We supply builders of amphibious RC vehicles and small field robots, whose present steering servos fill with water or strip their gears.
We want our own waterproof RC servo motor, complete with its driven arm.

1. Volume: 2,000 a year.
2. Cost: works cost under 110 euros each, and no more than 10,000 euros in all for moulds and dies.
3. Our trade is small precision machining and gear cutting. Our finest hob is module 0.3, and one fitter builds each unit by hand.
4. Torque: 5.39 N m at stall for a few seconds, 1.1 N m lasting, from a 7.4 V pack.
5. Motion: 320 degrees of travel, at 400 degrees a second unloaded.
6. Links: 1.6 mm wire, 10, 13, 16 or 19 mm from the output axis. The arm holds 5.8 kg at 19 mm indefinitely, and a stall through a single link there must do no damage.
7. It must know its angle at power-up without moving. Free play at the output stays under 1 degree.
8. Sealing: IP67, for mud and fresh water.
9. Bracket: an opening of 40.5 x 20.5 mm, relieved for the lead at the output end, with M3 screws on 48 x 10 mm. The output axis lies 10 mm from the opening's centre, toward the lead.
10. Room: 33 mm below the bracket's upper face and 21 mm above it, arm included. Nothing sweeps beyond 25 mm from the output axis.
11. The output takes standard arms with the 25-tooth, 6 mm servo spline and an M3 screw.
12. Mass: under 110 g without the lead.
13. Host: up to 8.4 V from a full pack, pulse commands, a 300 mm lead and the three-pin servo plug of 2.54 mm pitch. The host carries the fuse.

**Design reasoning**

**What the numbers ask for**

The lasting load is 5.8 kg × 9.81 × 0.019 m = 1.08 N m, which agrees with the 1.1 N m rating. Stall is five times that. It puts 5.39 / 0.019 = 284 N into a link in the outer hole, and that force also bends the output shaft. So I size the motor's heat for 1.1 N m and the strength of teeth, shafts and seats for 5.39 N m.

The bracket leaves a body 40 x 20 mm in plan. Width is the scarce dimension, and it decides the motor and the gears.

**A 17 mm motor and 308 : 1**

A brushless motor 17 mm across and 19 mm long stands upright at the end away from the output. Its 17.1 mm pocket leaves walls of 1.45 mm. It gives 25 mN m at 7.5 A and runs at 21,300 rpm on 7.4 V.

Four spur stages of 8:49, 12:49, 9:37 and 11:33 teeth make 308 : 1. With 70 % efficiency assumed, 8 A puts 0.025 × 8 / 7.5 × 308 × 0.7 = 5.75 N m on the output gear. Friction in the output's bushes takes 0.32 of that and leaves a stall torque of 5.43 N m, where 7.5 A would leave about 5.1. Unloaded speed is 21,300 / 308 × 6 = 415 degrees a second. On paper both targets are reached with little to spare, so the ratio can hardly move either way.

Three stages would save a compound gear, but each would need about 6.8 : 1. An 11-tooth last pinion of module 0.5 would then drive a 74-tooth wheel 37 mm across, in a body 20 mm wide. Four stages keep the largest gear at 16.9 mm. The first two stages use module 0.3, our finest hob.

**Folding four stages over the motor**

Beside the motor's own axis, the gears share three: the output at x = 10, a centre pin at x = -1 and a rear axis at x = -10.2. The rear axis lies only 0.65 mm from the motor's. A shaft running down to the deck there would hit the motor pinion. The second gear therefore stands on a tower above that pinion, and its wheel is a hat that reaches down over the tower. The first wheel runs in an undercut beneath the tower's head.

Each wheel lies only 0.3 mm in height from the one its pinion drives, which leaves a hob no run-out. Each compound gear is therefore cut as two pieces. The pinion's own teeth, turned down, key into a broached hole in the wheel, and retaining compound fills the 0.02 mm of play. All gears are case-hardened 16MnCr5.

At the last mesh the tangential force is 5,750 / 8.25 = 697 N. That calls for module 0.5, a 25-degree pressure angle and a 6 mm face. I estimate root stresses under 1,000 MPa at stall. In the last two stages, faces of 4.8 and 2.7 mm would see a flank pressure of about 2,550 MPa at 5.39 N m alone, some 6 % over the usual static limit. The width leaves no room for larger gears, but the height does: faces of 6 and 3.4 mm bring this down to 2,550 × √(4.8 / 6 × 5.75 / 5.39) = 2,360 MPa with the friction at the output included, 2 % under the limit at the pitch point. They cost 1.9 mm of height. Lower on the pinion, where one pair of teeth first carries all the load, the flanks curve more tightly: the third stage sees 2,360 × √(0.612 / 0.449) = 2,760 MPa, 15 % over, and the last one 2,520. The faces must therefore grow to at least 6.7 and 4.5 mm, for which there is height below the bracket. Stall stays a rating for seconds.

**Carrying the shafts**

The output gear, its journals and its spline are one piece, carried in two phosphor-bronze bushes of 6 x 13 x 3.5 mm. They are pressed into the case, and the shaft turns in them with 0.02 mm of play.

The tooth load at stall, 697 / cos 25° = 769 N, puts about 365 N on the upper bush and 405 N on the lower. A single link at 19 mm adds up to 440 N to the upper one, 805 N in all, or 805 / (6 × 3.5) = 38 MPa. At the opposite arm angle the lower one sees about 560 N. Open 618/6 ball bearings would fit the same seats, but they are rated at 440 N each, and their races might dent. The price of the bushes is friction, about 0.1 × 1,050 N × 3 mm = 0.32 N m at stall.

The two other gear shafts turn in flanged phosphor-bronze bushes. The most loaded is the front one in the roof, with about 545 N at stall: 545 / (2.5 × 2.55) = 85 MPa, at 207 rpm or less.

**Three milled pieces of aluminium**

Die casting would make the case cheaply per piece. Three dies would use up the 10,000 euros, though, and the bearing seats would still need milling. A moulded plastic case meets the same tooling bill, and its bush seats would carry 545 / (4 × 2.5) = 55 MPa at stall. Milled 6061-T6, anodised, needs no dies and suits our machines. Steel is nearly three times as dense and would take nearly the whole mass limit for the case alone.

The middle case holds the motor, the boards and the deck. The top case closes the gear room and carries the ears. Four M2 x 30 screws pass from the cover through the middle into the top.

**Keeping water out**

Both seam rings run inboard of the screws, so the screws need no seals. Each is a 0.7 mm cord in a 0.53 mm gap, squeezed by 24 %. The upper ring is squeezed radially round a lip, the lower one flat against the middle case.

A 6 x 1 O-ring seals the output shaft above its upper bush, on a hardened, ground and nickel-plated land. The grommet is 0.2 mm oversize a side in its slot, and its 1.2 mm holes grip 1.4 mm wires. Silicone over the soldered ends stops water that creeps along the strands.

**Angle, power and wires**

A potentiometer would also give the angle at power-up, but its wiper wears. A magnet on the shaft's lower end turns 1 mm above an angle sensor instead. It is absolute over a full turn, so it covers 320 degrees.

Two boards lie beside the motor, 7 mm apart. Control is above, under the magnet. Below it, six 12 A MOSFETs pass their heat through a pad to a pedestal on the cover. Current is cut at 8 A.

Three phase wires and the lead are soldered to the power board from below. The five Hall wires end in a keyed plug. No wire crosses a moving joint.

**The arm**

The arm is glass-filled nylon moulded over an aluminium hub. The hub takes the spline: 5,390 / 2.81 = 1,920 N on 25 flanks of 0.25 x 2.9 mm is about 106 MPa, which is metal's work. The outer hole needs material beyond it, so the arm ends at 22 mm.

**Building and opening it**

1. Three bushes go into the middle case, then the grommet, motor and boards. The lead is soldered and sealed.
2. The first gear slides under the tower's head. The second gear, the output and the third gear drop in from above.
3. The top case goes on with its three bushes and the shaft ring, then the cover, the four screws and the arm.

Taking out the four screws and the cover exposes the boards' soldered side.

**Check against the brief**

- Machines: met, as no gear is finer than module 0.3. Volume: to be tested against the fitter's time for each unit.
- Cost: not costed; unit and moulds are both to be priced before release. The milled case, only two moulds (arm and grommet) and bought motor and rings serve it.
- Stall torque: 5.43 N m calculated, at 8 A; the assumed efficiency and the bushes' friction are to be tested. The tooth flanks miss their static limit until the faces are widened. The winding takes 8² × 0.7 = 45 W, and how many seconds it bears that is to be worked out from its copper.
- Lasting 1.1 N m: about 1.6 A and 1.8 W in the winding, with the friction of the output's bushes at a fifth of its stall value, 0.06 N m; temperature to be tested.
- Speed: 415 degrees a second calculated, to be tested with lead and bridge losses.
- Travel: met, 320 degrees, limited by firmware. There is no mechanical stop.
- 5.8 kg at 19 mm: bushes met, with 160 / (6 × 3.5) = 8 MPa on the upper one, where phosphor bronze bears about 120 at rest. The arm's creep is to be tested. There is no brake, so holding needs power.
- Stall through one link: met on paper at the output's bushes, where 805 / (6 × 3.5) = 38 MPa is a third of that limit, but not yet at the tooth flanks. The wire presses on the arm's outer hole with 284 / (1.6 × 2.9) = 61 MPa, which is to be tested.
- Angle at power-up: met, as the sensor is absolute over 360 degrees and the travel is 320.
- Play: the last mesh gives 0.024 / 8.25 = 0.17 degrees. I estimate 0.5 for the whole train, and the 0.02 mm of play in the output's bushes adds 0.02 / 8.25 = 0.14. The spline's 0.014 mm of play can add 0.014 / 2.81 = 0.29 once a load overcomes the arm screw's grip. That makes 0.93 in all, to be tested; a closer fit of the hub would lower it.
- IP67: to be tested, in mud as well as fresh water.
- Bracket: met, with a 40 x 20 mm body. The ear holes pass M3 on 48 x 10 mm, but at 5.3 mm across they need washers under the screw heads, so four M3 washers must come in the box, which the parts list still lacks. Fillets of 0.4 mm under the ears would foul the opening's upper edges at both ends. They are 0.2 mm, within the (40.5 - 40) / 2 = 0.25 mm of play a side.
- Room: met. 29.4 mm below the bracket face to the screw heads, 20.3 mm above to the arm's screw, 22 mm of sweep.
- Spline and screw: met, with 25 teeth, 5.9 mm over the tips, and an M3 thread.
- Mass: met on paper, 97 g as specified and up to 104 g by my tally; to be weighed with the wider gears.
- Host: met for supply (30 V MOSFETs), lead (300 mm) and plug (2.54 mm pitch); the pulse command is to be tested with its firmware. The plug's contacts are rated for about 3 A and carry up to 8 A during a stall. The firmware therefore keeps stalls to 10 % of the time, which with 1.6 A in between heats the contacts like a steady √(0.1 × 8² + 0.9 × 1.6²) = 2.95 A, and the contacts' temperature in the longest one is to be tested. Only the plug's key guards against swapping ground and signal, and nothing guards against reversed supply. That stays open: the power board needs a MOSFET in the supply line to block it.

design.py (build123d, millimetres) builds the pieces and their assembly, and ends with product, the parts list, where each made piece names the folder of its shop programs. Its other words: bodies: what moves as one, the first standing still; joins: how the copies of a body hold; joints: a tree, each at 0 in the pose drawn; couples: gears, screws, belts and cables; cables: drawn only; order: each copy with the way it comes from, and how far; show: about six seconds of the product at work; stands: false if it is held, hung or bolted down; mounted: what a wall, door or bench holds; in_place: wound, tied or threaded where it sits; yearly: how many are made in a year; spec: the ratings, loads, sizes and flows of such a product; drives: what moves each axis; tools: tool points with their payload. Part 1 of 2:

FILE: design.py
"""Waterproof brushless servo of standard size: 5.39 N m at stall, 320 degrees of travel, IP67.

The case runs along x, with the output and the lead at its +x end. Names that end in _Z are heights
above the underside of the bottom cover.
"""
import math
from collections import namedtuple

from build123d import *


# ---- Case
CASE_L, CASE_W, CASE_H = 40, 20, 40.9
CASE_R = 2  # upright corners
BEVEL = 0.4  # round the roof and the boss
BLEND = 0.4  # at the foot of the boss
EAR_BLEND = 0.2  # at the roots of the ears, within the bracket's 0.25 of play a side
SEAM_Z = 25  # top case on middle case
COVER_T = 1.1  # the bottom cover's edge
CORNER_Z, CORNER_L = 2.6, 5  # the cover's corner blocks
RECESS_H, RECESS_R = 0.9, 2.15  # for the screw heads
SCREW_X, SCREW_Y = 18, 8
SCREW_D, SCREW_L, SCREW_CLEAR = 2, 30, 2.2
SCREW_HEAD_D, SCREW_HEAD_H = 3.5, 1.3  # JIS B 1111 pan head
SCREW_HOLE_L = 7.8  # tapped corners of the top case
LIFT = SCREW_HEAD_H - RECESS_H  # the servo stands on its screw heads
EAR_L, EAR_Z, EAR_T = 54.2, 29, 2.2
EAR_PITCH_X, EAR_PITCH_Y = 49.5, 10  # the holes take screws on the standard servo's 48 x 10 pattern
EAR_HOLE_D, EAR_THROAT = 5.3, 3
OUTPUT_X = 10
BOSS_D, BOSS_H = 12, 1.6
LEAD_IN = 0.2  # chamfer on seats and spigots

# ---- Seams: octagons inboard of the screws, given by their distance from the outside
OCTAGON_CUT, OCTAGON_R = 5.4, 4.2
CORD, GLAND_W = 0.7, 0.53  # a cord of 0.62 to 0.78 is squeezed by 11 to 35 % in either gland
UPPER_GLAND_L, LOWER_GLAND_L, GLAND_LEAD_IN = 1, 0.95, 0.25
GEAR_WALL, BAY_WALL = 1.3, 1.45
PILOT_PLAY = 0.02  # top case on the deck's lip, a side
LIP_T, LIP_H = 0.8, 1.5
SKIRT, NOTCH_R = 0.6, 0.6  # the wall outside the lower ring, and its ends
COVER_PLAY, SKIRT_GAP = 0.03, 0.05  # cover in the skirt, a side; under the skirt, and off either piece at its ends
COVER_FLOOR = 0.8
UPPER_GLAND = GEAR_WALL - GLAND_W
COVER_LIP = SKIRT + LOWER_GLAND_L  # the lower ring is stretched on it, clear of the skirt
COVER_WALL = COVER_LIP + LIP_T

# ---- Gear train, 308 : 1, involute
# At stall the roots of all loaded teeth stay under 1000 MPa, and the flanks of the last two stages reach 2360 at the pitch point.
Gear = namedtuple("Gear", "module teeth angle shift tip_d")
BACKLASH = 0.012  # off each tooth; with the play of the bushes the output has 0.64 degrees
MOTOR_PINION = Gear(0.3, 8, 20, 0.5, 3.2)
WHEEL_1 = Gear(0.3, 49, 20, -0.5, 14.95)
PINION_1 = Gear(0.3, 12, 20, 0.8, 4.55)
WHEEL_2 = Gear(0.3, 49, 20, -0.63, 14.9)  # these two shifts open stage 2 to the centres of stage 3
PINION_2 = Gear(0.4, 9, 25, 0.5, 4.65)
WHEEL_3 = Gear(0.4, 37, 25, -0.5, 15.2)
PINION_3 = Gear(0.5, 11, 25, 0.6, 6.9)
OUTPUT_GEAR = Gear(0.5, 33, 25, -0.6, 16.9)
STUB_D = {PINION_1: 4.1, PINION_2: 4.1, PINION_3: 6}  # teeth turned down: they key the wheel, which is caught between their shoulder and a bush
STUB_PLAY, STUB_LEAD_IN = 0.02, 0.15  # over tips and flanks, for the quench; retaining compound fills it
STUB_RELIEF = 0.8  # of a module, between the stub's root and the wheel's bore
PIN_D, PIN_L = 2.5, 17.8  # DIN 5402, bonded in the third pinion; the journals of the solid second pinion have its diameter
PINION_BORE, BUSH_BORE = PIN_D + 0.03, PIN_D + 0.02
CENTRE_X = OUTPUT_X - OUTPUT_GEAR.module * (OUTPUT_GEAR.teeth + PINION_3.teeth) / 2
REAR_X = CENTRE_X - WHEEL_3.module * (WHEEL_3.teeth + PINION_2.teeth) / 2
MOTOR_X = CENTRE_X - WHEEL_1.module * (WHEEL_1.teeth + MOTOR_PINION.teeth) / 2
GEAR_GAP, END_PLAY = 0.2, 0.1  # beside and above each wheel; along each shaft
BUSH_D, BUSH_PRESS, BUSH_RUN_OUT = 4, 0.02, 0.5  # the press closes the bore by 0.01
DECK_BUSH_L, ROOF_BUSH_L = 1.8, 2.5
BUSH_FLANGE_D, BUSH_FLANGE_T, SPOT_FACE_D = 6.4, 0.2, 6.6  # the rear flange in the roof is sunk, clear of wheel 3
SHIM_D, SHIM_PLAY, SHIM_T = 4, 0.1, 0.1
WHEEL_1_T, WHEEL_2_T, WHEEL_3_T, OUTPUT_GEAR_T = 0.9, 1.4, 3.4, 6
HAT_D, HAT_BORE, HAT_T = 8.6, 7, 1.7  # wheel 2 reaches down over the tower
TOWER_D = 6.4
CEILING_Z, DECK_T = 36.7, 1.9
TRAIN_TOP_Z = CEILING_Z - BUSH_FLANGE_T - END_PLAY
WHEEL_3_Z = TRAIN_TOP_Z - WHEEL_3_T
OUTPUT_GEAR_Z = WHEEL_3_Z - GEAR_GAP - END_PLAY - OUTPUT_GEAR_T
WHEEL_2_Z = OUTPUT_GEAR_Z - GEAR_GAP - END_PLAY - WHEEL_2_T
WHEEL_1_Z = WHEEL_2_Z - GEAR_GAP - END_PLAY - WHEEL_1_T
DECK_Z = WHEEL_1_Z - BUSH_FLANGE_T
PINION_2_Z = WHEEL_3_Z - GEAR_GAP - END_PLAY - HAT_T
PINION_2_L = CEILING_Z - END_PLAY - PINION_2_Z
TOWER_Z = PINION_2_Z - BUSH_FLANGE_T
UNDERCUT_D, UNDERCUT_H = WHEEL_1.tip_d + 2 * GEAR_GAP, BUSH_FLANGE_T + WHEEL_1_T + GEAR_GAP  # wheel 1 runs under the tower's head

# ---- Output shaft, its bearings and its seal
SHAFT_D, SHOULDER_D, SHOULDER_R = 6, 6.5, 0.3
BEARING_D, BEARING_W = 13, 3.5  # bronze bushes; at stall the teeth put 365 N on the upper and 405 N on the lower one, a link in the outer hole up to 440 N more on the upper one
JOURNAL_D = SHAFT_D - 0.007  # g5
BEARING_BORE = JOURNAL_D + 0.024  # the press closes it by 0.004
BEARING_SEAT_D = BEARING_D - BUSH_PRESS
BEARING_FLOOR = 1
LOWER_BEARING_Z = DECK_Z - BEARING_W
SHAFT_CORD, SHAFT_GLAND_D, SHAFT_GLAND_H, BOSS_BORE = 1, 7.65, 1.4, 6.2  # O-ring 6 x 1
SEAL_LAND_D = 5.95  # 5.99 when it is plated
SPLINE_TEETH, SPLINE_D, SPLINE_ROOT_D, SPLINE_L = 25, 5.9, 5.35, 3.9  # H25T servo spline, 90 degree V grooves
SPLINE_ROOT_W = 0.08
SOCKET_D, SOCKET_BORE, SPLINE_PLAY = 5.95, 5.4, 0.01  # the hub bears on the flanks only
NECK_D, NECK_L = 5.3, 0.5  # run-out under the spline
SHAFT_HOLE_L = 7
HOLDER_STEM_D, HOLDER_STEM_L, HOLDER_HOLE_L, HOLDER_D = 3, 2.5, 3.2, 5.4
MAGNET_D, MAGNET_T, MAGNET_GAP = 4, 2, 1
GLUE_GAP, STEM_GLUE_GAP = 0.05, 0.02

# ---- Horn
HORN_ANGLE = -47.5
HORN_L, HORN_W, HORN_T, HORN_TOP_Z = 44, 11.3, 2.9, 48.8
HORN_DRAFT, HORN_BEVEL = 1, 0.1
HORN_HOLE_D, HORN_HOLE_RADII = 1.7, (10, 13, 16, 19)
DIMPLE_D, DIMPLE_H, DIMPLE_BLEND, DIMPLE_RADIUS = 2.3, 0.5, 0.3, 7.5
WELL_D, WELL_H = 7, 1.4
HUB_D, HUB_Z, SOCKET_L = 10, 42.8, 3.8
WING_D, WING_W, WING_T, WING_NOTCH = 21, 9, 1.2, 3.4  # keys the hub in the arm; its prongs flank the innermost holes
CHIP_ROOM_D, CHIP_ROOM_H = 6.2, 0.5  # behind the broached spline
HORN_SCREW_D, HORN_SCREW_L, HORN_SCREW_CLEAR = 3, 6, 3.2
HORN_HEAD_D, HORN_HEAD_H = 6.3, 1.9  # JIS B 1111 binding head
HORN_Z = HORN_TOP_Z - HORN_T
WING_Z = HORN_Z + (HORN_T - WING_T) / 2
SHAFT_TOP_Z = HUB_Z + SOCKET_L

# ---- Motor
MOTOR_D, MOTOR_L = 17, 19
MOTOR_Z = DECK_Z - DECK_T
MOTOR_NOSE_D, MOTOR_NOSE_H = 4, 1.2
MOTOR_SHAFT_D = 1.5
MOTOR_SEAT_D, MOTOR_SEAT_FLAT, MOTOR_SEAT_PLAY = 1.2, 0.15, 0.04  # the flat drives the pinion, retaining compound keeps it on
MOTOR_SCREW_Y, MOTOR_SCREW_D, MOTOR_SCREW_L, MOTOR_SCREW_CLEAR = 6, 1.6, 4, 1.8
MOTOR_HEAD_D, MOTOR_HEAD_H = 3.2, 1.3  # ISO 7045 M1.6
MOTOR_HEAD_SEAT_D, MOTOR_HEAD_SUNK = 3.4, 0.2  # clear of wheel 2
MOTOR_THREAD_L = 3
ROTOR_D, ROTOR_L, AIR_GAP = 7.5, 12, 0.2
TERMINAL_L, TERMINAL_W, TERMINAL_H = 3, 8, 1.4  # the wires leave this block on the rear face
TERMINAL_Z = MOTOR_Z - MOTOR_L - TERMINAL_H / 2
MOTOR_POCKET_D = 17.1
MOTOR_PINION_L, MOTOR_PINION_Z = 2, 23.3
PINION_POCKET_Z = 25.6

# ---- Electronics
BAY_X, BAY_R, WAIST_W = 0, 2.5, 11
BAY_TOP_Z = LOWER_BEARING_Z - BEARING_FLOOR
BOARD_T, BOARD_PLAY, BOARD_END_X = 1, 0.3, 17.4
POWER_BOARD_Z = 6.4  # lead and phase wires are soldered to its underside, with the cover off
SPACER_D, SPACER_L = 4, 7
BOARD_SCREW_X, BOARD_SCREW_Y, BOARD_SCREW_L = 12.7, 5.6, 12
BOARD_HEAD_D, BOARD_HEAD_H = 4, 1.6  # ISO 7045 M2
LEDGE_R, LEDGE_HOLE_L = 2, 4.2
CONTROL_BOARD_Z = POWER_BOARD_Z + BOARD_T + SPACER_L
LEDGE_Z = CONTROL_BOARD_Z + BOARD_T
HEADER_X, HEADER_Y, HEADER_COLUMNS = 5.6, 6.2, 6
HEADER_PITCH, HEADER_PIN, HEADER_HOLE = 1.27, 0.4, 0.65
HEADER_BAR_W, HEADER_BAR_T, HEADER_TAIL = 3.4, 1, 0.8
SENSOR_W, SENSOR_T = 3, 0.9  # QFN-16
FET_W, FET_T = 2.05, 0.75  # PowerPAK SC-70
LOW_FET_X, HIGH_FET_X, PHASE_PITCH = 5.4, 8.2, 2.9
PAD_L, PAD_W, PAD_T, PAD_SQUEEZE = 6, 8, 1, 0.2  # thermal pad, on a pedestal of the cover
PEDESTAL_R, PEDESTAL_Z = 1, POWER_BOARD_Z - FET_T - PAD_T + PAD_SQUEEZE
FILM_T, FILM_PLAY = 0.2, 0.3
MAGNET_Z = LEDGE_Z + SENSOR_T + MAGNET_GAP
BRIDGE_X = (LOW_FET_X + HIGH_FET_X) / 2
PHASE_WIRE_D, PHASE_HOLE_X, WIRE_HOLE_D = 1.1, 1.8, 1.1
HALL_WIRE_D, HALL_PITCH = 0.4, 0.8
HALL_LANES = (-2, -1.2, 0.9, 1.45, 2)  # between the phase wires
HALL_SOCKET_L, HALL_SOCKET_W, HALL_SOCKET_H, HALL_SOCKET_X = 2.7, 6.2, 1.75, 2.1  # JST SUR; its mouth faces the motor, at the edge of the stack
HALL_PLUG_L, HALL_PLUG_W, HALL_PLUG_H, HALL_PLUG_X = 3, 5, 1.2, 1
HALL_PLUG_KEY, HALL_PLUG_GRIP = 0.4, 0.04
HALL_PLUG_Z = CONTROL_BOARD_Z - HALL_SOCKET_H / 2
LEAD_PAD_X, LEAD_PAD_L, LEAD_PAD_W, LEAD_PAD_PITCH = 14.6, 4.4, 1.45, 1.9  # the stripped ends lie straight on them
SEALANT_L, SEALANT_W, SEALANT_T, SEALANT_R = 5.6, 6.2, 2, 0.8
BEND = 3  # least radius of a wire, in diameters

# ---- Lead
WIRE_D, WIRE_PITCH = 1.4, 1.6
LEAD_Z = POWER_BOARD_Z - WIRE_D / 2
SLOT_W, SLOT_H, SLOT_R = 6.8, 3.4, 1.4  # in the end wall
GROMMET_W, GROMMET_H, GROMMET_L, GROMMET_R, GROMMET_TAPER = 7.8, 4.4, 5.7, 1.2, 7
GROMMET_TIP_R = 0.4
GROMMET_SQUEEZE, GROMMET_HOLE_D = 0.2, 1.2  # in the slot, a side; the holes grip each wire over 8 mm
GROMMET_FLANGE = 1  # wide and thick, trapped between the wall and the power board's edge
GROMMET_END_X = CASE_L / 2 - BAY_WALL - GROMMET_FLANGE
PLUG_L, PLUG_W, PLUG_T, PLUG_PITCH = 14, 8, 2.7, 2.54  # three-pin servo plug
LEAD_TURN_X, LEAD_TURN_Y, LEAD_TURN_R, LEAD_SLOPE = 35, 3.8, 6, 31
PLUG_X, PLUG_Y = 17, 15

ON_BASE = (Align.CENTER, Align.CENTER, Align.MIN)
HANGING = (Align.CENTER, Align.CENTER, Align.MAX)
QUADRANTS = ((1, 1), (-1, 1), (-1, -1), (1, -1))
CASE_SCREWS = [(sx * SCREW_X, sy * SCREW_Y) for sx, sy in QUADRANTS]
MOTOR_SCREWS = [(MOTOR_X, side * MOTOR_SCREW_Y) for side in (1, -1)]
BOARD_SCREWS = [(BOARD_SCREW_X, side * BOARD_SCREW_Y) for side in (1, -1)]
PHASE_YS = [k * PHASE_PITCH for k in (-1, 0, 1)]
HALL_YS = [k * HALL_PITCH for k in range(-2, 3)]
PHASE_HOLES = [(PHASE_HOLE_X, y) for y in PHASE_YS]


def level(z):
    return Plane.XY.offset(z)


def polar(radius, angle):
    return radius * math.cos(angle), radius * math.sin(angle)


# ---------------------------------------------------------------- Outlines
def case_outline(length=CASE_L):
    with BuildSketch() as outline:
        RectangleRounded(length, CASE_W, CASE_R)
    return outline.sketch


def octagon(inset):
    """The line that walls, lips and seam rings follow, `inset` inside the case's sides."""
    with BuildSketch() as outline:
        Rectangle(CASE_L - 2 * inset, CASE_W - 2 * inset)
        chamfer(outline.vertices(), OCTAGON_CUT - inset * (2 - math.sqrt(2)))
        fillet(outline.vertices(), OCTAGON_R - inset)
    return outline.sketch


def four_corners(corner):
    """A sketch of the +x +y corner, in all four."""
    with BuildSketch() as corners:
        add(corner)
        mirror(about=Plane.XZ)
        mirror(about=Plane.YZ)
    return corners.sketch


def beyond_screw(x, y, radius):
    """From a screw outward to past the case's +x and +y sides."""
    with BuildSketch() as corner:
        with Locations((x - radius, y - radius)):
            Rectangle(CASE_W, CASE_W, align=Align.MIN)
        fillet(corner.vertices().sort_by_distance((0, 0))[0], radius)
    return corner.sketch


def skirt_outline(inward, along):
    """The four strips of the middle case's wall that reach down between the cover's corner blocks."""
    with BuildSketch() as strips:
        with GridLocations(0, CASE_W + 2 * SKIRT, 1, 2):
            RectangleRounded(CASE_L - 2 * CORNER_L + 2 * along, 4 * SKIRT + 2 * inward, NOTCH_R)
        with GridLocations(CASE_L + 2 * SKIRT, 0, 2, 1):
            RectangleRounded(4 * SKIRT + 2 * inward, CASE_W - 2 * CORNER_L + 2 * along, NOTCH_R)
    return strips.sketch


def corner_pads():
    """The cover's corner blocks, outside the lower seam ring."""
    with BuildSketch() as pads:
        with GridLocations(CASE_L, CASE_W, 2, 2):
            Rectangle(2 * CORNER_L, 2 * CORNER_L)
        add(octagon(SKIRT), mode=Mode.SUBTRACT)
    return pads.sketch


def bay_outline(inset=0, end=CASE_L / 2):
    """The room for the boards, beside the motor."""
    with BuildSketch() as bay:
        add(octagon(BAY_WALL + inset))
        with Locations((BAY_X + inset, 0)):
            Rectangle(end - BAY_X - inset, CASE_W, align=(Align.MIN, Align.CENTER), mode=Mode.INTERSECT)
        fillet(bay.vertices().group_by(Axis.X)[0], BAY_R - inset)
    return bay.sketch


def cavity_outline(ledges):
    """Motor pocket and bay; near the deck two ledges stand in the bay's corners."""
    with BuildSketch() as cavity:
        if ledges:
            ledge_x, ledge_y = BOARD_SCREW_X - LEDGE_R, BOARD_SCREW_Y - LEDGE_R
            with Locations((BAY_X, 0)):
                RectangleRounded(ledge_x - BAY_X, CASE_W - 2 * BAY_WALL, BAY_R, align=(Align.MIN, Align.CENTER))
                RectangleRounded(CASE_L / 2 - BAY_WALL - BAY_X, 2 * ledge_y, BAY_R, align=(Align.MIN, Align.CENTER))
            fillet([cavity.vertices().sort_by_distance((ledge_x, side * ledge_y))[0] for side in (1, -1)], LEDGE_R)
        else:
            add(bay_outline())
        with Locations((MOTOR_X, 0)):
            Circle(MOTOR_POCKET_D / 2)
            Rectangle(BAY_X + BAY_R - MOTOR_X, WAIST_W, align=(Align.MIN, Align.CENTER))
    return cavity.sketch


def pedestal_outline(play=0):
    with BuildSketch() as pedestal, Locations((BRIDGE_X, 0)):
        RectangleRounded(PAD_L + 2 * play, PAD_W + 2 * play, PEDESTAL_R + play)
    return pedestal.sketch


def slot_outline(wider=0):
    """The grommet's slot in the end wall."""
    with BuildSketch() as slot:
        RectangleRounded(SLOT_W + 2 * wider, SLOT_H + 2 * wider, SLOT_R + wider)
    return slot.sketch


def root_d(gear):
    return gear.module * (gear.teeth - 2.5 + 2 * gear.shift)


def teeth_outline(gear, tip=None, root=None, thicker=0):
    """Involute teeth between two diameters, the first one on +x."""
    alpha = math.radians(gear.angle)
    tip_r, root_r = (tip or gear.tip_d) / 2, (root or root_d(gear)) / 2
    base_r = gear.module * gear.teeth / 2 * math.cos(alpha)
    foot_r = max(base_r, root_r)
    pitch = 2 * math.pi / gear.teeth
    at_base = (math.pi / 2 + 2 * gear.shift * math.tan(alpha) + (thicker - BACKLASH) / gear.module) / gear.teeth + math.tan(alpha) - alpha
    flank = [(r, at_base - math.tan(math.acos(base_r / r)) + math.acos(base_r / r)) for r in (foot_r, 0.6 * foot_r + 0.4 * tip_r, tip_r)]
    at_foot, at_tip = flank[0][1], flank[-1][1]
    with BuildSketch() as outline:
        with BuildLine():
            for middle in (k * pitch for k in range(gear.teeth)):
                for side in (-1, 1):
                    ThreePointArc(*[polar(r, middle + side * half) for r, half in flank])
                    if foot_r > root_r:
                        Line(polar(root_r, middle + side * at_foot), polar(foot_r, middle + side * at_foot))
                ThreePointArc(*[polar(tip_r, middle + turn) for turn in (-at_tip, 0, at_tip)])
                ThreePointArc(*[polar(root_r, middle + turn) for turn in (at_foot, pitch / 2, pitch - at_foot)])
        make_face()
    return outline.sketch


def stub_bore(pinion):
    return round(root_d(pinion) + STUB_RELIEF * pinion.module, 1)


def socket_mouth(pinion):
    """Radius of the chamfer that leads the stub in."""
    return STUB_D[pinion] / 2 - STUB_PLAY


def stub_socket(pinion):
    """The toothed hole by which a wheel sits on its pinion."""
    return teeth_outline(pinion, STUB_D[pinion] + STUB_PLAY, stub_bore(pinion), STUB_PLAY)


def motor_seat(play=0):
    with BuildSketch() as seat:
        Circle((MOTOR_SEAT_D + play) / 2)
        split(bisect_by=Plane.YZ.offset((MOTOR_SEAT_D + play) / 2 - MOTOR_SEAT_FLAT), keep=Keep.BOTTOM)
    return seat.sketch


def spline_outline(tip=SPLINE_D, root=SPLINE_ROOT_D, play=0):
    with BuildSketch() as spline:
        Circle(tip / 2)
        with PolarLocations((SPLINE_ROOT_D - SPLINE_ROOT_W + play * math.sqrt(2)) / 2, SPLINE_TEETH):
            Rectangle(1, 1, rotation=-45, align=Align.MIN, mode=Mode.SUBTRACT)
        Circle(root / 2)
    return spline.sketch


def socket_outline():
    return spline_outline(SOCKET_D, SOCKET_BORE, SPLINE_PLAY)


def wing_outline():
    with BuildSketch() as wing:
        Circle(WING_D / 2)
        Rectangle(WING_D, WING_W, mode=Mode.INTERSECT)
        with GridLocations(2 * DIMPLE_RADIUS + WING_NOTCH, 0, 2, 1):
            SlotCenterToCenter(WING_NOTCH, WING_NOTCH, mode=Mode.SUBTRACT)
    return wing.sketch


def rim(part, x, diameter, z):
    """The circular edge of that diameter about (x, 0), at that height."""
    return [e for e in part.edges().filter_by(GeomType.CIRCLE) if abs(2 * e.radius - diameter) < 0.001 and (e.arc_center - Vector(x, 0, z)).length < 0.001]


# ---------------------------------------------------------------- Case
def bearing_seat():
    """Origin in its mouth; it reaches along +z."""
    with BuildPart() as seat:
        Cylinder(BEARING_SEAT_D / 2, BEARING_W, align=ON_BASE)
        Cylinder(BOSS_BORE / 2, 2 * BEARING_W, align=ON_BASE)
    return seat.part


def make_top_case():
    """Origin in the middle of the seam face."""
    roof, ceiling, ear = CASE_H - SEAM_Z, CEILING_Z - SEAM_Z, EAR_Z - SEAM_Z
    with BuildPart() as top:
        extrude(case_outline(), roof)
        chamfer(top.edges().group_by(Axis.Z)[-1], BEVEL)
        with Locations((0, 0, ear)):
            Box(EAR_L + 2 * CASE_R, CASE_W + 2 * CASE_R, EAR_T, align=ON_BASE)
        fillet([e for f in top.faces().filter_by(Axis.Z) for w in f.inner_wires() for e in w.edges()], EAR_BLEND)
        extrude(case_outline(EAR_L), roof, mode=Mode.INTERSECT)
        with BuildSketch():
            with GridLocations(EAR_PITCH_X, EAR_PITCH_Y, 2, 2):
                Circle(EAR_HOLE_D / 2)
            with GridLocations(EAR_L, EAR_PITCH_Y, 2, 2):
                Rectangle(EAR_L - EAR_PITCH_X, EAR_THROAT)
        extrude(amount=roof, mode=Mode.SUBTRACT)
        with Locations((OUTPUT_X, 0, roof)):
            Cylinder(BOSS_D / 2, BOSS_H, align=ON_BASE)
        chamfer(top.edges().group_by(Axis.Z)[-1], BEVEL)
        fillet(rim(top, OUTPUT_X, BOSS_D, roof), BLEND)
        # gear room, seam gland, seats and tapped corners
        extrude(octagon(GEAR_WALL - PILOT_PLAY), ceiling, mode=Mode.SUBTRACT)
        extrude(octagon(UPPER_GLAND), UPPER_GLAND_L, mode=Mode.SUBTRACT)
        chamfer(top.faces().sort_by(Axis.Z)[0].inner_wires()[0].edges(), GLAND_LEAD_IN)
        with Locations((OUTPUT_X, 0, ceiling)):
            add(bearing_seat(), mode=Mode.SUBTRACT)
            Cylinder(SHAFT_GLAND_D / 2, BEARING_W + SHAFT_GLAND_H, align=ON_BASE, mode=Mode.SUBTRACT)
        with Locations((CENTRE_X, 0, ceiling), (REAR_X, 0, ceiling + BUSH_FLANGE_T)):
            Cylinder(BUSH_D / 2, ROOF_BUSH_L + BUSH_RUN_OUT, align=ON_BASE, mode=Mode.SUBTRACT)
        with Locations((REAR_X, 0, ceiling)):
            Cylinder(SPOT_FACE_D / 2, BUSH_FLANGE_T, align=ON_BASE, mode=Mode.SUBTRACT)
        with Locations(*CASE_SCREWS):
            Cylinder(SCREW_D / 2, SCREW_HOLE_L, align=ON_BASE, mode=Mode.SUBTRACT)
        chamfer(rim(top, OUTPUT_X, BEARING_SEAT_D, ceiling) + rim(top, CENTRE_X, BUSH_D, ceiling) + rim(top, REAR_X, BUSH_D, ceiling + BUSH_FLANGE_T), LEAD_IN)
    return top.part


def make_middle_case():
    """Origin on the case's datum, the middle of the cover's underside."""
    with BuildPart() as middle:
        with BuildSketch(level(CORNER_Z)):
            add(skirt_outline(0, -SKIRT_GAP))
        extrude(amount=COVER_T + SKIRT_GAP - CORNER_Z)
        chamfer(middle.edges().group_by(Axis.Z)[0], LEAD_IN)
        extrude(case_outline(), CORNER_Z, mode=Mode.INTERSECT)
        with BuildSketch(level(CORNER_Z)):
            add(case_outline())
        extrude(amount=SEAM_Z - CORNER_Z)
        # lip, sunk deck and tower
        with BuildSketch(level(SEAM_Z)):
            add(octagon(GEAR_WALL))
        extrude(amount=LIP_H)
        chamfer(middle.edges().group_by(Axis.Z)[-1], LEAD_IN)
        with BuildSketch(level(DECK_Z)):
            add(octagon(GEAR_WALL + LIP_T))
        extrude(amount=SEAM_Z + LIP_H - DECK_Z, mode=Mode.SUBTRACT)
        with Locations((REAR_X, 0, DECK_Z)):
            Cylinder(TOWER_D / 2, TOWER_Z - DECK_Z, align=ON_BASE)
        with Locations((CENTRE_X, 0, DECK_Z)):
            Cylinder(UNDERCUT_D / 2, UNDERCUT_H, align=ON_BASE, mode=Mode.SUBTRACT)
        # motor pocket, bay and seats
        for ledges, floor in ((False, LEDGE_Z), (True, BAY_TOP_Z)):
            with BuildSketch(level(CORNER_Z)):
                add(cavity_outline(ledges))
            extrude(amount=floor - CORNER_Z, mode=Mode.SUBTRACT)
        with Locations((MOTOR_X, 0, MOTOR_Z)):
            Cylinder(MOTOR_POCKET_D / 2, MOTOR_L, align=HANGING, mode=Mode.SUBTRACT)
            Cylinder(MOTOR_NOSE_D / 2, PINION_POCKET_Z - MOTOR_Z, align=ON_BASE, mode=Mode.SUBTRACT)
        with Locations((CENTRE_X, 0, DECK_Z), (REAR_X, 0, TOWER_Z)):
            Cylinder(BUSH_D / 2, DECK_BUSH_L + BUSH_RUN_OUT, align=HANGING, mode=Mode.SUBTRACT)
        with Locations(Location((OUTPUT_X, 0, DECK_Z), (180, 0, 0))):
            add(bearing_seat(), mode=Mode.SUBTRACT)
        with Locations(level(DECK_Z)), Locations(*MOTOR_SCREWS):
            CounterBoreHole(MOTOR_SCREW_CLEAR / 2, MOTOR_HEAD_SEAT_D / 2, MOTOR_HEAD_SUNK, DECK_T)
        with Locations(level(LEDGE_Z)), Locations(*BOARD_SCREWS):
            Cylinder(SCREW_D / 2, LEDGE_HOLE_L, align=ON_BASE, mode=Mode.SUBTRACT)
        with Locations(*CASE_SCREWS):
            Hole(SCREW_CLEAR / 2)
        with BuildSketch(Plane.YZ.offset(CASE_L / 2)), Locations((0, LEAD_Z)):
            add(slot_outline())
        extrude(amount=-2 * BAY_WALL, mode=Mode.SUBTRACT)
        chamfer(rim(middle, CENTRE_X, BUSH_D, DECK_Z) + rim(middle, REAR_X, BUSH_D, TOWER_Z) + rim(middle, OUTPUT_X, BEARING_SEAT_D, DECK_Z), LEAD_IN)
    return middle.part


def make_bottom_cover():
    with BuildPart() as cover:
        extrude(case_outline(), CORNER_Z)
        with BuildSketch(level(COVER_T)):
            add(skirt_outline(COVER_PLAY, SKIRT_GAP))
        extrude(amount=CORNER_Z, mode=Mode.SUBTRACT)
        extrude(four_corners(beyond_screw(SCREW_X, SCREW_Y, RECESS_R)), RECESS_H, dir=(0, 0, 1), mode=Mode.SUBTRACT)
        with Locations(*CASE_SCREWS):
            Hole(SCREW_CLEAR / 2)
        # gland of the lower seam ring, the pocket inside its lip and the pedestal
        with BuildSketch(level(CORNER_Z)):
            add(case_outline())
            add(corner_pads(), mode=Mode.SUBTRACT)
            add(octagon(COVER_LIP), mode=Mode.SUBTRACT)
        extrude(amount=-GLAND_W, mode=Mode.SUBTRACT)
        with BuildSketch(level(COVER_FLOOR)):
            add(octagon(COVER_WALL))
        extrude(amount=CORNER_Z, mode=Mode.SUBTRACT)
        extrude(pedestal_outline(), PEDESTAL_Z)
    return cover.part


def make_seam_ring(inset):
    """An O-ring as it lies in its gland"""
    path = octagon(inset).wire()
    with BuildPart() as ring:
        with BuildSketch(Plane(path @ 0, z_dir=path % 0)):
            Circle(CORD / 2)
        sweep(path=path)
    return ring.part


def make_grommet():
    """Origin on the wall's outside; it points along +z, and is drawn through the slot from within."""
    with BuildPart() as grommet:
        # flange, which follows the corners of the bay, and neck
        with BuildSketch(level(-BAY_WALL)):
            add(slot_outline(GROMMET_FLANGE))
        extrude(amount=-GROMMET_FLANGE)
        with BuildSketch(Plane.ZX), Locations((-CASE_L / 2, 0)):
            add(octagon(BAY_WALL))
        extrude(amount=SLOT_H, both=True, mode=Mode.INTERSECT)
        extrude(slot_outline(GROMMET_SQUEEZE), -BAY_WALL - GROMMET_FLANGE)
        with BuildSketch():
            RectangleRounded(GROMMET_W, GROMMET_H, GROMMET_R)
        extrude(amount=GROMMET_L, taper=GROMMET_TAPER)
        fillet(grommet.edges().group_by(Axis.Z)[-1], GROMMET_TIP_R)
        with GridLocations(WIRE_PITCH, 0, 3, 1):
            Hole(GROMMET_HOLE_D / 2)
    return grommet.part


# ---------------------------------------------------------------- Gear train
def make_motor_pinion():
    with BuildPart() as pinion:
        extrude(teeth_outline(MOTOR_PINION), MOTOR_PINION_L)
        extrude(motor_seat(MOTOR_SEAT_PLAY), MOTOR_PINION_L, mode=Mode.SUBTRACT)
    return pinion.part


def pinion_with_stub(gear, length, stub):
    """Origin at the stub's end."""
    radius = STUB_D[gear] / 2
    with BuildPart() as pinion:
        extrude(teeth_outline(gear), length)
        with BuildSketch(Plane.XZ):
            Polygon((radius - STUB_LEAD_IN, 0), (gear.tip_d, 0), (gear.tip_d, stub), (radius, stub), (radius, STUB_LEAD_IN), align=None)
        revolve(axis=Axis.Z, mode=Mode.SUBTRACT)
    return pinion.part


def make_first_pinion():
    length = OUTPUT_GEAR_Z - SHIM_T - WHEEL_1_Z
    with BuildPart() as pinion:
        add(pinion_with_stub(PINION_1, length, WHEEL_1_T))
        Hole(PINION_BORE / 2)
    return pinion.part


def make_second_pinion():
    """Solid, with a journal at each end."""
    lower, upper = BUSH_FLANGE_T + DECK_BUSH_L, BUSH_FLANGE_T + ROOF_BUSH_L
    with BuildPart() as pinion:
        with Locations((0, 0, -lower)):
            Cylinder(PIN_D / 2, lower + PINION_2_L + upper, align=ON_BASE)
        chamfer(pinion.edges().filter_by(GeomType.CIRCLE), STUB_LEAD_IN)
        add(pinion_with_stub(PINION_2, PINION_2_L, HAT_T))
    return pinion.part


def make_third_pinion():
    with BuildPart() as pinion:
        add(pinion_with_stub(PINION_3, TRAIN_TOP_Z - OUTPUT_GEAR_Z, WHEEL_3_T))
        Hole(PINION_BORE / 2)
    return pinion.part


def socket_for(pinion, depth):
    """What the stub takes out of a wheel, with a lead-in for the wheel's inner teeth; origin in the mouth."""
    mouth = socket_mouth(pinion)
    with BuildPart() as socket:
        extrude(stub_socket(pinion), -depth)
        Cone(mouth / 2, mouth, mouth / 2, align=HANGING)
    return socket.part


def flat_wheel(gear, thickness, pinion):
    """The pinion enters from above."""
    with BuildPart() as wheel:
        extrude(teeth_outline(gear), thickness)
        with Locations((0, 0, thickness)):
            add(socket_for(pinion, thickness), mode=Mode.SUBTRACT)
    return wheel.part


def make_first_wheel():
    return flat_wheel(WHEEL_1, WHEEL_1_T, PINION_1)


def make_second_wheel():
    crown = PINION_2_Z - WHEEL_2_Z
    with BuildPart() as wheel:
        extrude(teeth_outline(WHEEL_2), WHEEL_2_T)
        Cylinder(HAT_D / 2, crown + HAT_T, align=ON_BASE)
        Cylinder(HAT_BORE / 2, crown, align=ON_BASE, mode=Mode.SUBTRACT)
        with Locations((0, 0, crown + HAT_T)):
            add(socket_for(PINION_2, HAT_T), mode=Mode.SUBTRACT)
    return wheel.part


def make_third_wheel():
    return flat_wheel(WHEEL_3, WHEEL_3_T, PINION_3)


def make_output_gear():
    """Gear, journals, seal land and spline in one; origin at the lower end."""
    length, gear, ceiling = (z - LOWER_BEARING_Z for z in (SHAFT_TOP_Z, OUTPUT_GEAR_Z, CEILING_Z))
    with BuildPart() as shaft:
        Cylinder(SEAL_LAND_D / 2, length - SPLINE_L - NECK_L, align=ON_BASE)
        chamfer(shaft.edges().group_by(Axis.Z)[-1], LEAD_IN)
        Cylinder(JOURNAL_D / 2, ceiling + BEARING_W, align=ON_BASE)
        chamfer(shaft.edges().group_by(Axis.Z)[0], LEAD_IN)
        with Locations((0, 0, BEARING_W)):
            Cylinder(SHOULDER_D / 2, ceiling - END_PLAY - BEARING_W, align=ON_BASE)
        with BuildSketch(level(gear)):
            add(teeth_outline(OUTPUT_GEAR))
        extrude(amount=OUTPUT_GEAR_T)
        fillet(rim(shaft, 0, SHOULDER_D, gear) + rim(shaft, 0, SHOULDER_D, gear + OUTPUT_GEAR_T), SHOULDER_R)
        Cylinder(NECK_D / 2, length, align=ON_BASE)
        with BuildSketch(level(length)):
            add(spline_outline())
        extrude(amount=-SPLINE_L)
        with BuildSketch(Plane.XZ), Locations((SPLINE_D / 2 + LEAD_IN, length + LEAD_IN)):
            Polygon((0, 0), (-3 * LEAD_IN, 0), (0, -3 * LEAD_IN), align=None)
        revolve(axis=Axis.Z, mode=Mode.SUBTRACT)
        with Locations((0, 0, length)):
            Hole(HORN_SCREW_D / 2, SHAFT_HOLE_L)
        Cylinder(HOLDER_STEM_D / 2, HOLDER_HOLE_L, align=ON_BASE, mode=Mode.SUBTRACT)
        chamfer(rim(shaft, 0, HOLDER_STEM_D, 0), LEAD_IN)
    return shaft.part


def flanged_bush(length):
    """The flange stands on z = 0 and takes the gear's thrust."""
    with BuildPart() as bush:
        Cylinder((BUSH_D + BUSH_PRESS) / 2, length, align=HANGING)
        chamfer(bush.edges().group_by(Axis.Z)[0], LEAD_IN)
        Cylinder(BUSH_FLANGE_D / 2, BUSH_FLANGE_T, align=ON_BASE)
        Hole(BUSH_BORE / 2)
        chamfer(rim(bush, 0, BUSH_BORE, BUSH_FLANGE_T), STUB_LEAD_IN)
    return bush.part


def make_deck_bush():
    return flanged_bush(DECK_BUSH_L)


def make_roof_bush():
    return flanged_bush(ROOF_BUSH_L)


def make_output_bush():
    """Carries the output shaft, in the deck and in the roof."""
    with BuildPart() as bush:
        Cylinder(BEARING_D / 2, BEARING_W, align=ON_BASE)
        chamfer(bush.edges().filter_by(GeomType.CIRCLE), LEAD_IN)
        Hole(BEARING_BORE / 2)
    return bush.part


def make_magnet_holder():
    """Keeps the magnet away from the steel shaft; origin at the magnet's face."""
    length = LOWER_BEARING_Z - MAGNET_Z
    with BuildPart() as holder:
        Cylinder(HOLDER_STEM_D / 2 - STEM_GLUE_GAP, length + HOLDER_STEM_L, align=ON_BASE)
        Cylinder(HOLDER_D / 2, length, align=ON_BASE)
        chamfer(holder.edges().group_by(Axis.Z)[-1] + holder.edges().group_by(Axis.Z)[0], LEAD_IN)
        Cylinder(MAGNET_D / 2 + GLUE_GAP, MAGNET_T, align=ON_BASE, mode=Mode.SUBTRACT)
    return holder.part


# ---------------------------------------------------------------- Horn
def make_horn_hub():
    """The metal insert of the horn; origin at its lower end."""
    wing = WING_Z - HUB_Z
    with BuildPart() as hub:
        Cylinder(HUB_D / 2, HORN_Z - HUB_Z, align=ON_BASE)
        # wing, spline and screw seat
        Cylinder(WING_W / 2, wing, align=ON_BASE)
        with BuildSketch(level(wing)):
            add(wing_outline())
        extrude(amount=WING_T)
        extrude(socket_outline(), SOCKET_L, mode=Mode.SUBTRACT)
        with Locations((0, 0, SOCKET_L)):
            Cylinder(CHIP_ROOM_D / 2, CHIP_ROOM_H, align=HANGING, mode=Mode.SUBTRACT)
        Cone(SPLINE_D / 2, SPLINE_D / 2 - 2 * LEAD_IN, 2 * LEAD_IN, align=ON_BASE, mode=Mode.SUBTRACT)
        with Locations((0, 0, HORN_TOP_Z - HUB_Z)):
            CounterBoreHole(HORN_SCREW_CLEAR / 2, WELL_D / 2, WELL_H)
    return hub.part


def horn_blank():
    """The arm as its mould forms it, before the hub's room is taken out."""
    with BuildPart() as arm:
        with BuildSketch():
            SlotOverall(HORN_L, HORN_W)
        extrude(amount=HORN_T, taper=HORN_DRAFT)
        chamfer(arm.edges().group_by(Axis.Z)[-1], HORN_BEVEL)
        with Locations(*[(side * radius, 0) for radius in HORN_HOLE_RADII for side in (1, -1)]):
            Hole(HORN_HOLE_D / 2)
        with Locations(level(HORN_T)):
            Hole(WELL_D / 2, WELL_H)
            with GridLocations(2 * DIMPLE_RADIUS, 0, 2, 1):
                Hole(DIMPLE_D / 2, DIMPLE_H)
        fillet([e for side in (1, -1) for e in rim(arm, side * DIMPLE_RADIUS, DIMPLE_D, HORN_T - DIMPLE_H)], DIMPLE_BLEND)
    return arm.part


def make_horn_arm():
    """Origin in the middle of its underside."""
    with BuildPart() as arm:
        add(horn_blank())
        # room of the hub
        Cylinder(WING_W / 2, WING_Z - HORN_Z, align=ON_BASE, mode=Mode.SUBTRACT)
        with BuildSketch(level(WING_Z - HORN_Z)):
            add(wing_outline())
        extrude(amount=WING_T, mode=Mode.SUBTRACT)
    return arm.part


# ---------------------------------------------------------------- Boards
def header_grid():
    return GridLocations(HEADER_PITCH, HEADER_PITCH, HEADER_COLUMNS, 2)


def make_board():
    """The power board and the control board share outline, screw holes and header."""
    with BuildPart() as board:
        extrude(bay_outline(BOARD_PLAY, BOARD_END_X), BOARD_T)
        with Locations(*BOARD_SCREWS):
            Hole(SCREW_CLEAR / 2)
        with Locations((HEADER_X, HEADER_Y)), header_grid():
            Hole(HEADER_HOLE / 2)
    return board.part


def make_power_board():
    with BuildPart() as board:
        add(make_board())
        with Locations(*PHASE_HOLES):
            Hole(WIRE_HOLE_D / 2)
    return board.part


def make_control_board():
    return make_board()


def make_insulating_film():
    """Lines the cover under the motor's terminals and the board."""
    with BuildPart() as film:
        with BuildSketch():
            add(octagon(COVER_WALL + FILM_PLAY))
            add(pedestal_outline(FILM_PLAY), mode=Mode.SUBTRACT)
        extrude(amount=FILM_T)
    return film.part


# ---------------------------------------------------------------- Bought parts, as plain shapes
def make_screw(diameter, length, head_d, head_h, crown):
    """Cross-recessed screw; origin under the head."""
    with BuildPart() as screw:
        Cylinder(head_d / 2, head_h, align=ON_BASE)
        fillet(screw.edges().group_by(Axis.Z)[-1], crown * head_h)
        Cylinder(diameter / 2, length, align=HANGING)
        chamfer(screw.edges().group_by(Axis.Z)[0], 0.12 * diameter)
        for turn in (0, 90):
            with BuildSketch(Plane.XZ.rotated((0, 0, turn))), Locations((0, head_h)):
                Trapezoid(1.15 * diameter, 0.8 * head_h, 58, rotation=180, align=(Align.CENTER, Align.MIN))
            extrude(amount=0.13 * diameter, both=True, mode=Mode.SUBTRACT)
        with BuildSketch(level(head_h)):
            Rectangle(0.7 * diameter, 0.7 * diameter, rotation=45)
        extrude(amount=-0.8 * head_h, taper=15, mode=Mode.SUBTRACT)
    return screw.part


def make_sleeve(outside, bore, length):
    with BuildPart() as sleeve:
        Cylinder(outside / 2, length, align=ON_BASE)
        Hole(bore / 2)
    return sleeve.part


def make_rod(diameter, length):
    with BuildPart() as rod:
        Cylinder(diameter / 2, length, align=ON_BASE)
        chamfer(rod.edges().filter_by(GeomType.CIRCLE), LEAD_IN)
    return rod.part


def make_shaft_ring():
    with BuildPart() as ring:
        Torus((SHAFT_D + SHAFT_CORD) / 2, SHAFT_CORD / 2)
    return ring.part


def make_block(length, width, height):
    with BuildPart() as block:
        Box(length, width, height, align=ON_BASE)
    return block.part


def make_motor_stator():
    """Can, windings and Hall sensors; origin on the front face."""
    with BuildPart() as can:
        Cylinder(MOTOR_D / 2, MOTOR_L, align=HANGING)
        chamfer(can.edges().filter_by(GeomType.CIRCLE), 2 * LEAD_IN)
        Cylinder(MOTOR_NOSE_D / 2 - 0.01, MOTOR_NOSE_H, align=ON_BASE)
        chamfer(can.edges().group_by(Axis.Z)[-1], LEAD_IN)
        with Locations((0, 0, -MOTOR_L)):
            Box(TERMINAL_L, TERMINAL_W, TERMINAL_H, align=HANGING)
        with GridLocations(0, 2 * MOTOR_SCREW_Y, 1, 2):
            Hole(MOTOR_SCREW_D / 2, MOTOR_THREAD_L)
        Hole(MOTOR_SHAFT_D / 2 + 0.02, MOTOR_L - 1)
        with Locations((0, 0, -MOTOR_L / 2)):
            Cylinder(ROTOR_D / 2 + AIR_GAP, ROTOR_L + 2 * AIR_GAP, mode=Mode.SUBTRACT)
    return can.part


def make_motor_rotor():
    shoulder = MOTOR_PINION_Z - MOTOR_Z
    with BuildPart() as shaft:
        with Locations((0, 0, shoulder)):
            Cylinder(MOTOR_SHAFT_D / 2, shoulder + MOTOR_L - 1.1, align=HANGING)
        with BuildSketch(level(shoulder)):
            add(motor_seat())
        extrude(amount=MOTOR_PINION_L)
        chamfer(shaft.edges().group_by(Axis.Z)[-1], LEAD_IN / 2)
        with Locations((0, 0, -MOTOR_L / 2)):
            Cylinder(ROTOR_D / 2, ROTOR_L)
    return shaft.part


def make_header():
    """Board stacker; origin on the lower board's top."""
    with BuildPart() as header:
        with Locations((0, 0, 0), (0, 0, SPACER_L - HEADER_BAR_T)):
            Box(HEADER_COLUMNS * HEADER_PITCH, HEADER_BAR_W, HEADER_BAR_T, align=ON_BASE)
        with Locations((0, 0, SPACER_L / 2)), header_grid():
            Box(HEADER_PIN, HEADER_PIN, SPACER_L + 2 * (BOARD_T + HEADER_TAIL))
    return header.part


def make_hall_plug(width=HALL_PLUG_W):
    """Origin where the wires enter; two bevelled edges key it."""
    with BuildPart() as plug:
        Box(HALL_PLUG_L, width, HALL_PLUG_H, align=(Align.MIN, Align.CENTER, Align.CENTER))
        chamfer(plug.edges().filter_by(Axis.X).group_by(Axis.Z)[0], HALL_PLUG_KEY)
    return plug.part


def make_hall_socket():
    """Origin in the middle of its mouth."""
    with BuildPart() as socket:
        Box(HALL_SOCKET_L, HALL_SOCKET_W, HALL_SOCKET_H, align=(Align.MIN, Align.CENTER, Align.CENTER))
        with Locations((HALL_PLUG_X - HALL_SOCKET_X, 0, 0)):
            add(make_hall_plug(HALL_PLUG_W - HALL_PLUG_GRIP), mode=Mode.SUBTRACT)
    return socket.part


def make_sealant():
    """Bonds the lead's ends to board and grommet, and stops water along the strands; origin where those two meet."""
    with BuildPart() as bead:
        Box(SEALANT_L, SEALANT_W, SEALANT_T, align=(Align.MAX, Align.CENTER, Align.MAX))
        fillet(bead.edges().group_by(Axis.Z)[0].sort_by(Axis.X)[:3] + bead.edges().filter_by(Axis.Z).group_by(Axis.X)[0], SEALANT_R)
        with BuildSketch(Plane.YZ), Locations((0, -WIRE_D / 2)):
            SlotCenterToCenter(2 * WIRE_PITCH, WIRE_D)
        extrude(amount=LEAD_PAD_X - LEAD_PAD_L / 2 - GROMMET_END_X, mode=Mode.SUBTRACT)
    return bead.part


def make_plug():
    """The wires enter at y = 0; two bevelled edges key it."""
    with BuildPart() as plug:
        Box(PLUG_W, PLUG_L, PLUG_T, align=(Align.CENTER, Align.MIN, Align.MIN))
        chamfer(plug.edges().filter_by(Axis.Y).group_by(Axis.Z)[-1], 0.6)
        with BuildSketch(Plane.XZ.offset(-PLUG_L)), Locations((0, PLUG_T / 2)), GridLocations(PLUG_PITCH, 0, 3, 1):
            Rectangle(1, 1)
        extrude(amount=PLUG_L / 2, mode=Mode.SUBTRACT)
    return plug.part


# ---------------------------------------------------------------- Assembly
def point(x, y, z):
    return [x, y, z + LIFT]


def at(x, y, z, turn=0):
    return Location(point(x, y, z), (0, 0, turn))


def under(x, y, z, turn=0):
    return Location(point(x, y, z), (180, 0, -turn))


def in_mesh(gear, angle, mate, toward):
    """The angle of `mate`, which lies in the direction `toward` from `gear`."""
    return toward + 180 + (180 + (toward - angle) * gear.teeth) / mate.teeth

GEAR_3_ANGLE = in_mesh(OUTPUT_GEAR, HORN_ANGLE, PINION_3, 180)
GEAR_2_ANGLE = in_mesh(WHEEL_3, GEAR_3_ANGLE, PINION_2, 180)
GEAR_1_ANGLE = in_mesh(WHEEL_2, GEAR_2_ANGLE, PINION_1, 0)
ROTOR_ANGLE = in_mesh(WHEEL_1, GEAR_1_ANGLE, MOTOR_PINION, 180)

if __name__ == "__main__":
    case_screw = make_screw(SCREW_D, SCREW_L, SCREW_HEAD_D, SCREW_HEAD_H, 0.55)
    board_screw = make_screw(SCREW_D, BOARD_SCREW_L, BOARD_HEAD_D, BOARD_HEAD_H, 0.55)
    motor_screw = make_screw(MOTOR_SCREW_D, MOTOR_SCREW_L, MOTOR_HEAD_D, MOTOR_HEAD_H, 0.55)
    horn_screw = make_screw(HORN_SCREW_D, HORN_SCREW_L, HORN_HEAD_D, HORN_HEAD_H, 0.35)
    output_bush = make_output_bush()
    deck_bush = make_deck_bush()
    roof_bush = make_roof_bush()
    spacer = make_sleeve(SPACER_D, SCREW_CLEAR, SPACER_L)
    mosfet = make_block(FET_W, FET_W, FET_T)
    assembly = Compound(children=[
        at(0, 0, 0) * make_middle_case(),  # Middle case-1
        at(0, 0, SEAM_Z) * make_top_case(),  # Top case-1
        at(0, 0, 0) * make_bottom_cover(),  # Bottom cover-1
        *[under(x, y, RECESS_H) * case_screw for x, y in CASE_SCREWS],  # Case screw
        at(0, 0, SEAM_Z + UPPER_GLAND_L / 2) * make_seam_ring(GEAR_WALL - GLAND_W / 2),  # Upper seam ring-1
        at(0, 0, CORNER_Z - GLAND_W / 2) * make_seam_ring(COVER_LIP - CORD / 2),  # Lower seam ring-1
        at(OUTPUT_X, 0, CEILING_Z + BEARING_W + SHAFT_GLAND_H / 2) * make_shaft_ring(),  # Shaft ring-1
        Location(Plane.YZ.shift_origin((0, 0, LEAD_Z + LIFT)).offset(CASE_L / 2)) * make_grommet(),  # Grommet-1
        at(GROMMET_END_X, 0, POWER_BOARD_Z) * make_sealant(),  # Lead sealant-1
        at(MOTOR_X, 0, MOTOR_Z) * make_motor_stator(),  # Motor stator-1
        at(MOTOR_X, 0, MOTOR_Z, ROTOR_ANGLE) * make_motor_rotor(),  # Motor rotor-1
        *[at(x, y, DECK_Z - MOTOR_HEAD_SUNK) * motor_screw for x, y in MOTOR_SCREWS],  # Motor screw
        at(MOTOR_X, 0, MOTOR_PINION_Z, ROTOR_ANGLE) * make_motor_pinion(),  # Motor pinion-1
        at(CENTRE_X, 0, DECK_Z) * deck_bush,  # Deck bush-1
        at(REAR_X, 0, TOWER_Z) * deck_bush,  # Deck bush-2
        under(CENTRE_X, 0, CEILING_Z) * roof_bush,  # Roof bush-1
        under(REAR_X, 0, CEILING_Z + BUSH_FLANGE_T) * roof_bush,  # Roof bush-2
        at(CENTRE_X, 0, DECK_Z - DECK_BUSH_L - END_PLAY) * make_rod(PIN_D, PIN_L),  # Centre pin-1
        at(CENTRE_X, 0, WHEEL_1_Z, GEAR_1_ANGLE) * make_first_wheel(),  # First wheel-1
        at(CENTRE_X, 0, WHEEL_1_Z, GEAR_1_ANGLE) * make_first_pinion(),  # First pinion-1
        at(REAR_X, 0, WHEEL_2_Z, GEAR_2_ANGLE) * make_second_wheel(),  # Second wheel-1
        at(REAR_X, 0, PINION_2_Z, GEAR_2_ANGLE) * make_second_pinion(),  # Second pinion-1
        under(CENTRE_X, 0, TRAIN_TOP_Z, GEAR_3_ANGLE) * make_third_wheel(),  # Third wheel-1
        under(CENTRE_X, 0, TRAIN_TOP_Z, GEAR_3_ANGLE) * make_third_pinion(),  # Third pinion-1
        at(CENTRE_X, 0, OUTPUT_GEAR_Z - SHIM_T) * make_sleeve(SHIM_D, PIN_D + SHIM_PLAY, SHIM_T),  # Centre shim-1
        at(OUTPUT_X, 0, LOWER_BEARING_Z, HORN_ANGLE) * make_output_gear(),  # Output gear-1
        at(OUTPUT_X, 0, LOWER_BEARING_Z) * output_bush,  # Output bush-1
        at(OUTPUT_X, 0, CEILING_Z) * output_bush,  # Output bush-2
        at(OUTPUT_X, 0, MAGNET_Z) * make_magnet_holder(),  # Magnet holder-1
        at(OUTPUT_X, 0, MAGNET_Z) * make_rod(MAGNET_D, MAGNET_T),  # Encoder magnet-1
        at(OUTPUT_X, 0, HUB_Z, HORN_ANGLE) * make_horn_hub(),  # Horn hub-1
        at(OUTPUT_X, 0, HORN_Z, HORN_ANGLE) * make_horn_arm(),  # Horn arm-1
        at(OUTPUT_X, 0, HORN_TOP_Z - WELL_H) * horn_screw,  # Horn screw-1
        at(0, 0, CONTROL_BOARD_Z) * make_control_board(),  # Control board-1
        at(0, 0, POWER_BOARD_Z) * make_power_board(),  # Power board-1
        at(OUTPUT_X, 0, LEDGE_Z) * make_block(SENSOR_W, SENSOR_W, SENSOR_T),  # Angle sensor-1
        at(HALL_SOCKET_X, 0, HALL_PLUG_Z) * make_hall_socket(),  # Hall socket-1
        at(HALL_PLUG_X, 0, HALL_PLUG_Z) * make_hall_plug(),  # Hall plug-1
        *[under(HIGH_FET_X, y, POWER_BOARD_Z) * mosfet for y in PHASE_YS],  # High-side MOSFET
        *[under(LOW_FET_X, y, POWER_BOARD_Z) * mosfet for y in PHASE_YS],  # Low-side MOSFET
        at(HEADER_X, HEADER_Y, POWER_BOARD_Z + BOARD_T) * make_header(),  # Board header-1
        *[at(x, y, POWER_BOARD_Z + BOARD_T) * spacer for x, y in BOARD_SCREWS],  # Board spacer
        *[under(x, y, POWER_BOARD_Z) * board_screw for x, y in BOARD_SCREWS],  # Board screw
        at(BRIDGE_X, 0, PEDESTAL_Z) * make_block(PAD_L, PAD_W, PAD_T),  # Thermal pad-1
        at(0, 0, COVER_FLOOR) * make_insulating_film(),  # Insulating film-1
        at(PLUG_X, PLUG_Y, -LIFT, 90) * make_plug(),  # Plug-1
    ])

# ---------------------------------------------------------------- Product
X, BACK, UP, DOWN = [1, 0, 0], [-1, 0, 0], [0, 0, 1], [0, 0, -1]
ALUMINIUM, GEAR_STEEL, BRASS, BRONZE = "aluminium 6061-T6", "case-hardening steel 16MnCr5", "brass C360", "phosphor bronze"
ANODISED = "#3b3a37 anodised aluminium"
MOTOR = "brushless motor 17 x 19 with Hall sensors, 7.4 V, 21300 rpm, 0.7 ohm, 25 mN m at 7.5 A"
SEAM_RING = "O-ring 29.5 x 0.7, silicone"


def made(folder, material, finish):
    return {"folder": folder, "material": material, "finish": finish}


def bought(name, material, finish, grams, **more):
    return {"bought": name, "material": material, "finish": finish, "grams": grams, **more}


def thread(male, d, pitch, start, end):
    return {"male": male, "d": d, "pitch": pitch, "from": list(start), "to": list(end)}


def copies(name, count):
    return [f"{name}-{k + 1}" for k in range(count)]


def put(names, way=None, travel=None):
    return {"put": names, "from": way, "travel": travel} if way else {"put": names}


def shaft_joint(name, x):
    return {"name": name, "type": "hinge", "on": "case", "moves": name, "at": point(x, 0, SEAM_Z), "axis": UP}


def stage(follows, drive, pinion, wheel, between):
    return {"follows": follows, "drive": drive, "ratio": -wheel.teeth / pinion.teeth, "between": between}


def wire(d, colour, *stations):
    return {"d": d, "finish": f"{colour} plastic", "through": [["case", point(*place), way] for place, way in stations]}


def lead_wire(k, colour):
    radius, slope = LEAD_TURN_R - k * WIRE_PITCH, math.radians(LEAD_SLOPE)
    across, drop = polar(radius, slope)
    y, z = LEAD_TURN_Y, WIRE_D / 2 - LIFT + (LEAD_TURN_R + WIRE_PITCH) * math.sin(slope)
    return wire(WIRE_D, colour,
                ((LEAD_PAD_X, k * WIRE_PITCH, LEAD_Z), X),
                ((CASE_L / 2 + GROMMET_L, k * WIRE_PITCH, LEAD_Z), X),
                ((LEAD_TURN_X, y - across, z + drop), X),
                ((LEAD_TURN_X + radius, y, z), [0, across, -drop]),
                ((LEAD_TURN_X, y + across, z - drop), BACK),
                ((PLUG_X, PLUG_Y - k * PLUG_PITCH, PLUG_T / 2 - LIFT), BACK))


def phase_wire(y, colour):
    """From the motor's rear, up into its hole in the power board."""
    radius = BEND * PHASE_WIRE_D
    return wire(PHASE_WIRE_D, colour,
                ((MOTOR_X + TERMINAL_L / 2, y, TERMINAL_Z), X),
                ((PHASE_HOLE_X - radius, y, TERMINAL_Z), X),
                ((PHASE_HOLE_X, y, TERMINAL_Z + radius), UP),
                ((PHASE_HOLE_X, y, POWER_BOARD_Z), UP))


def hall_wire(lane, y, colour):
    """Up between motor and power board; it reaches the socket while the boards still hang under the case."""
    radius = BEND * HALL_WIRE_D
    x = HALL_PLUG_X - radius
    return wire(HALL_WIRE_D, colour,
                ((MOTOR_X + TERMINAL_L / 2, lane, TERMINAL_Z), X),
                ((x - radius, lane, TERMINAL_Z), X),
                ((x, lane, TERMINAL_Z + radius), UP),
                ((x, y, HALL_PLUG_Z - radius), UP),
                ((HALL_PLUG_X, y, HALL_PLUG_Z), X))


product = {
    "name": "Waterproof brushless servo",
    "yearly": 2000,
    "pieces": {
        "Top case": made("top_case", ALUMINIUM, ANODISED),
        "Middle case": made("middle_case", ALUMINIUM, ANODISED),
        "Bottom cover": made("bottom_cover", ALUMINIUM, ANODISED),
        "Grommet": made("grommet", "rubber NBR", "black rubber"),
        "Motor pinion": made("motor_pinion", GEAR_STEEL, "steel"),
        "First wheel": made("first_wheel", GEAR_STEEL, "steel"),
        "First pinion": made("first_pinion", GEAR_STEEL, "steel"),
        "Second wheel": made("second_wheel", GEAR_STEEL, "steel"),
        "Second pinion": made("second_pinion", GEAR_STEEL, "steel"),
        "Third wheel": made("third_wheel", GEAR_STEEL, "steel"),
        "Third pinion": made("third_pinion", GEAR_STEEL, "steel"),
        "Output gear": made("output_gear", GEAR_STEEL, "nickel"),
        "Deck bush": made("deck_bush", BRONZE, "bronze"),
        "Roof bush": made("roof_bush", BRONZE, "bronze"),
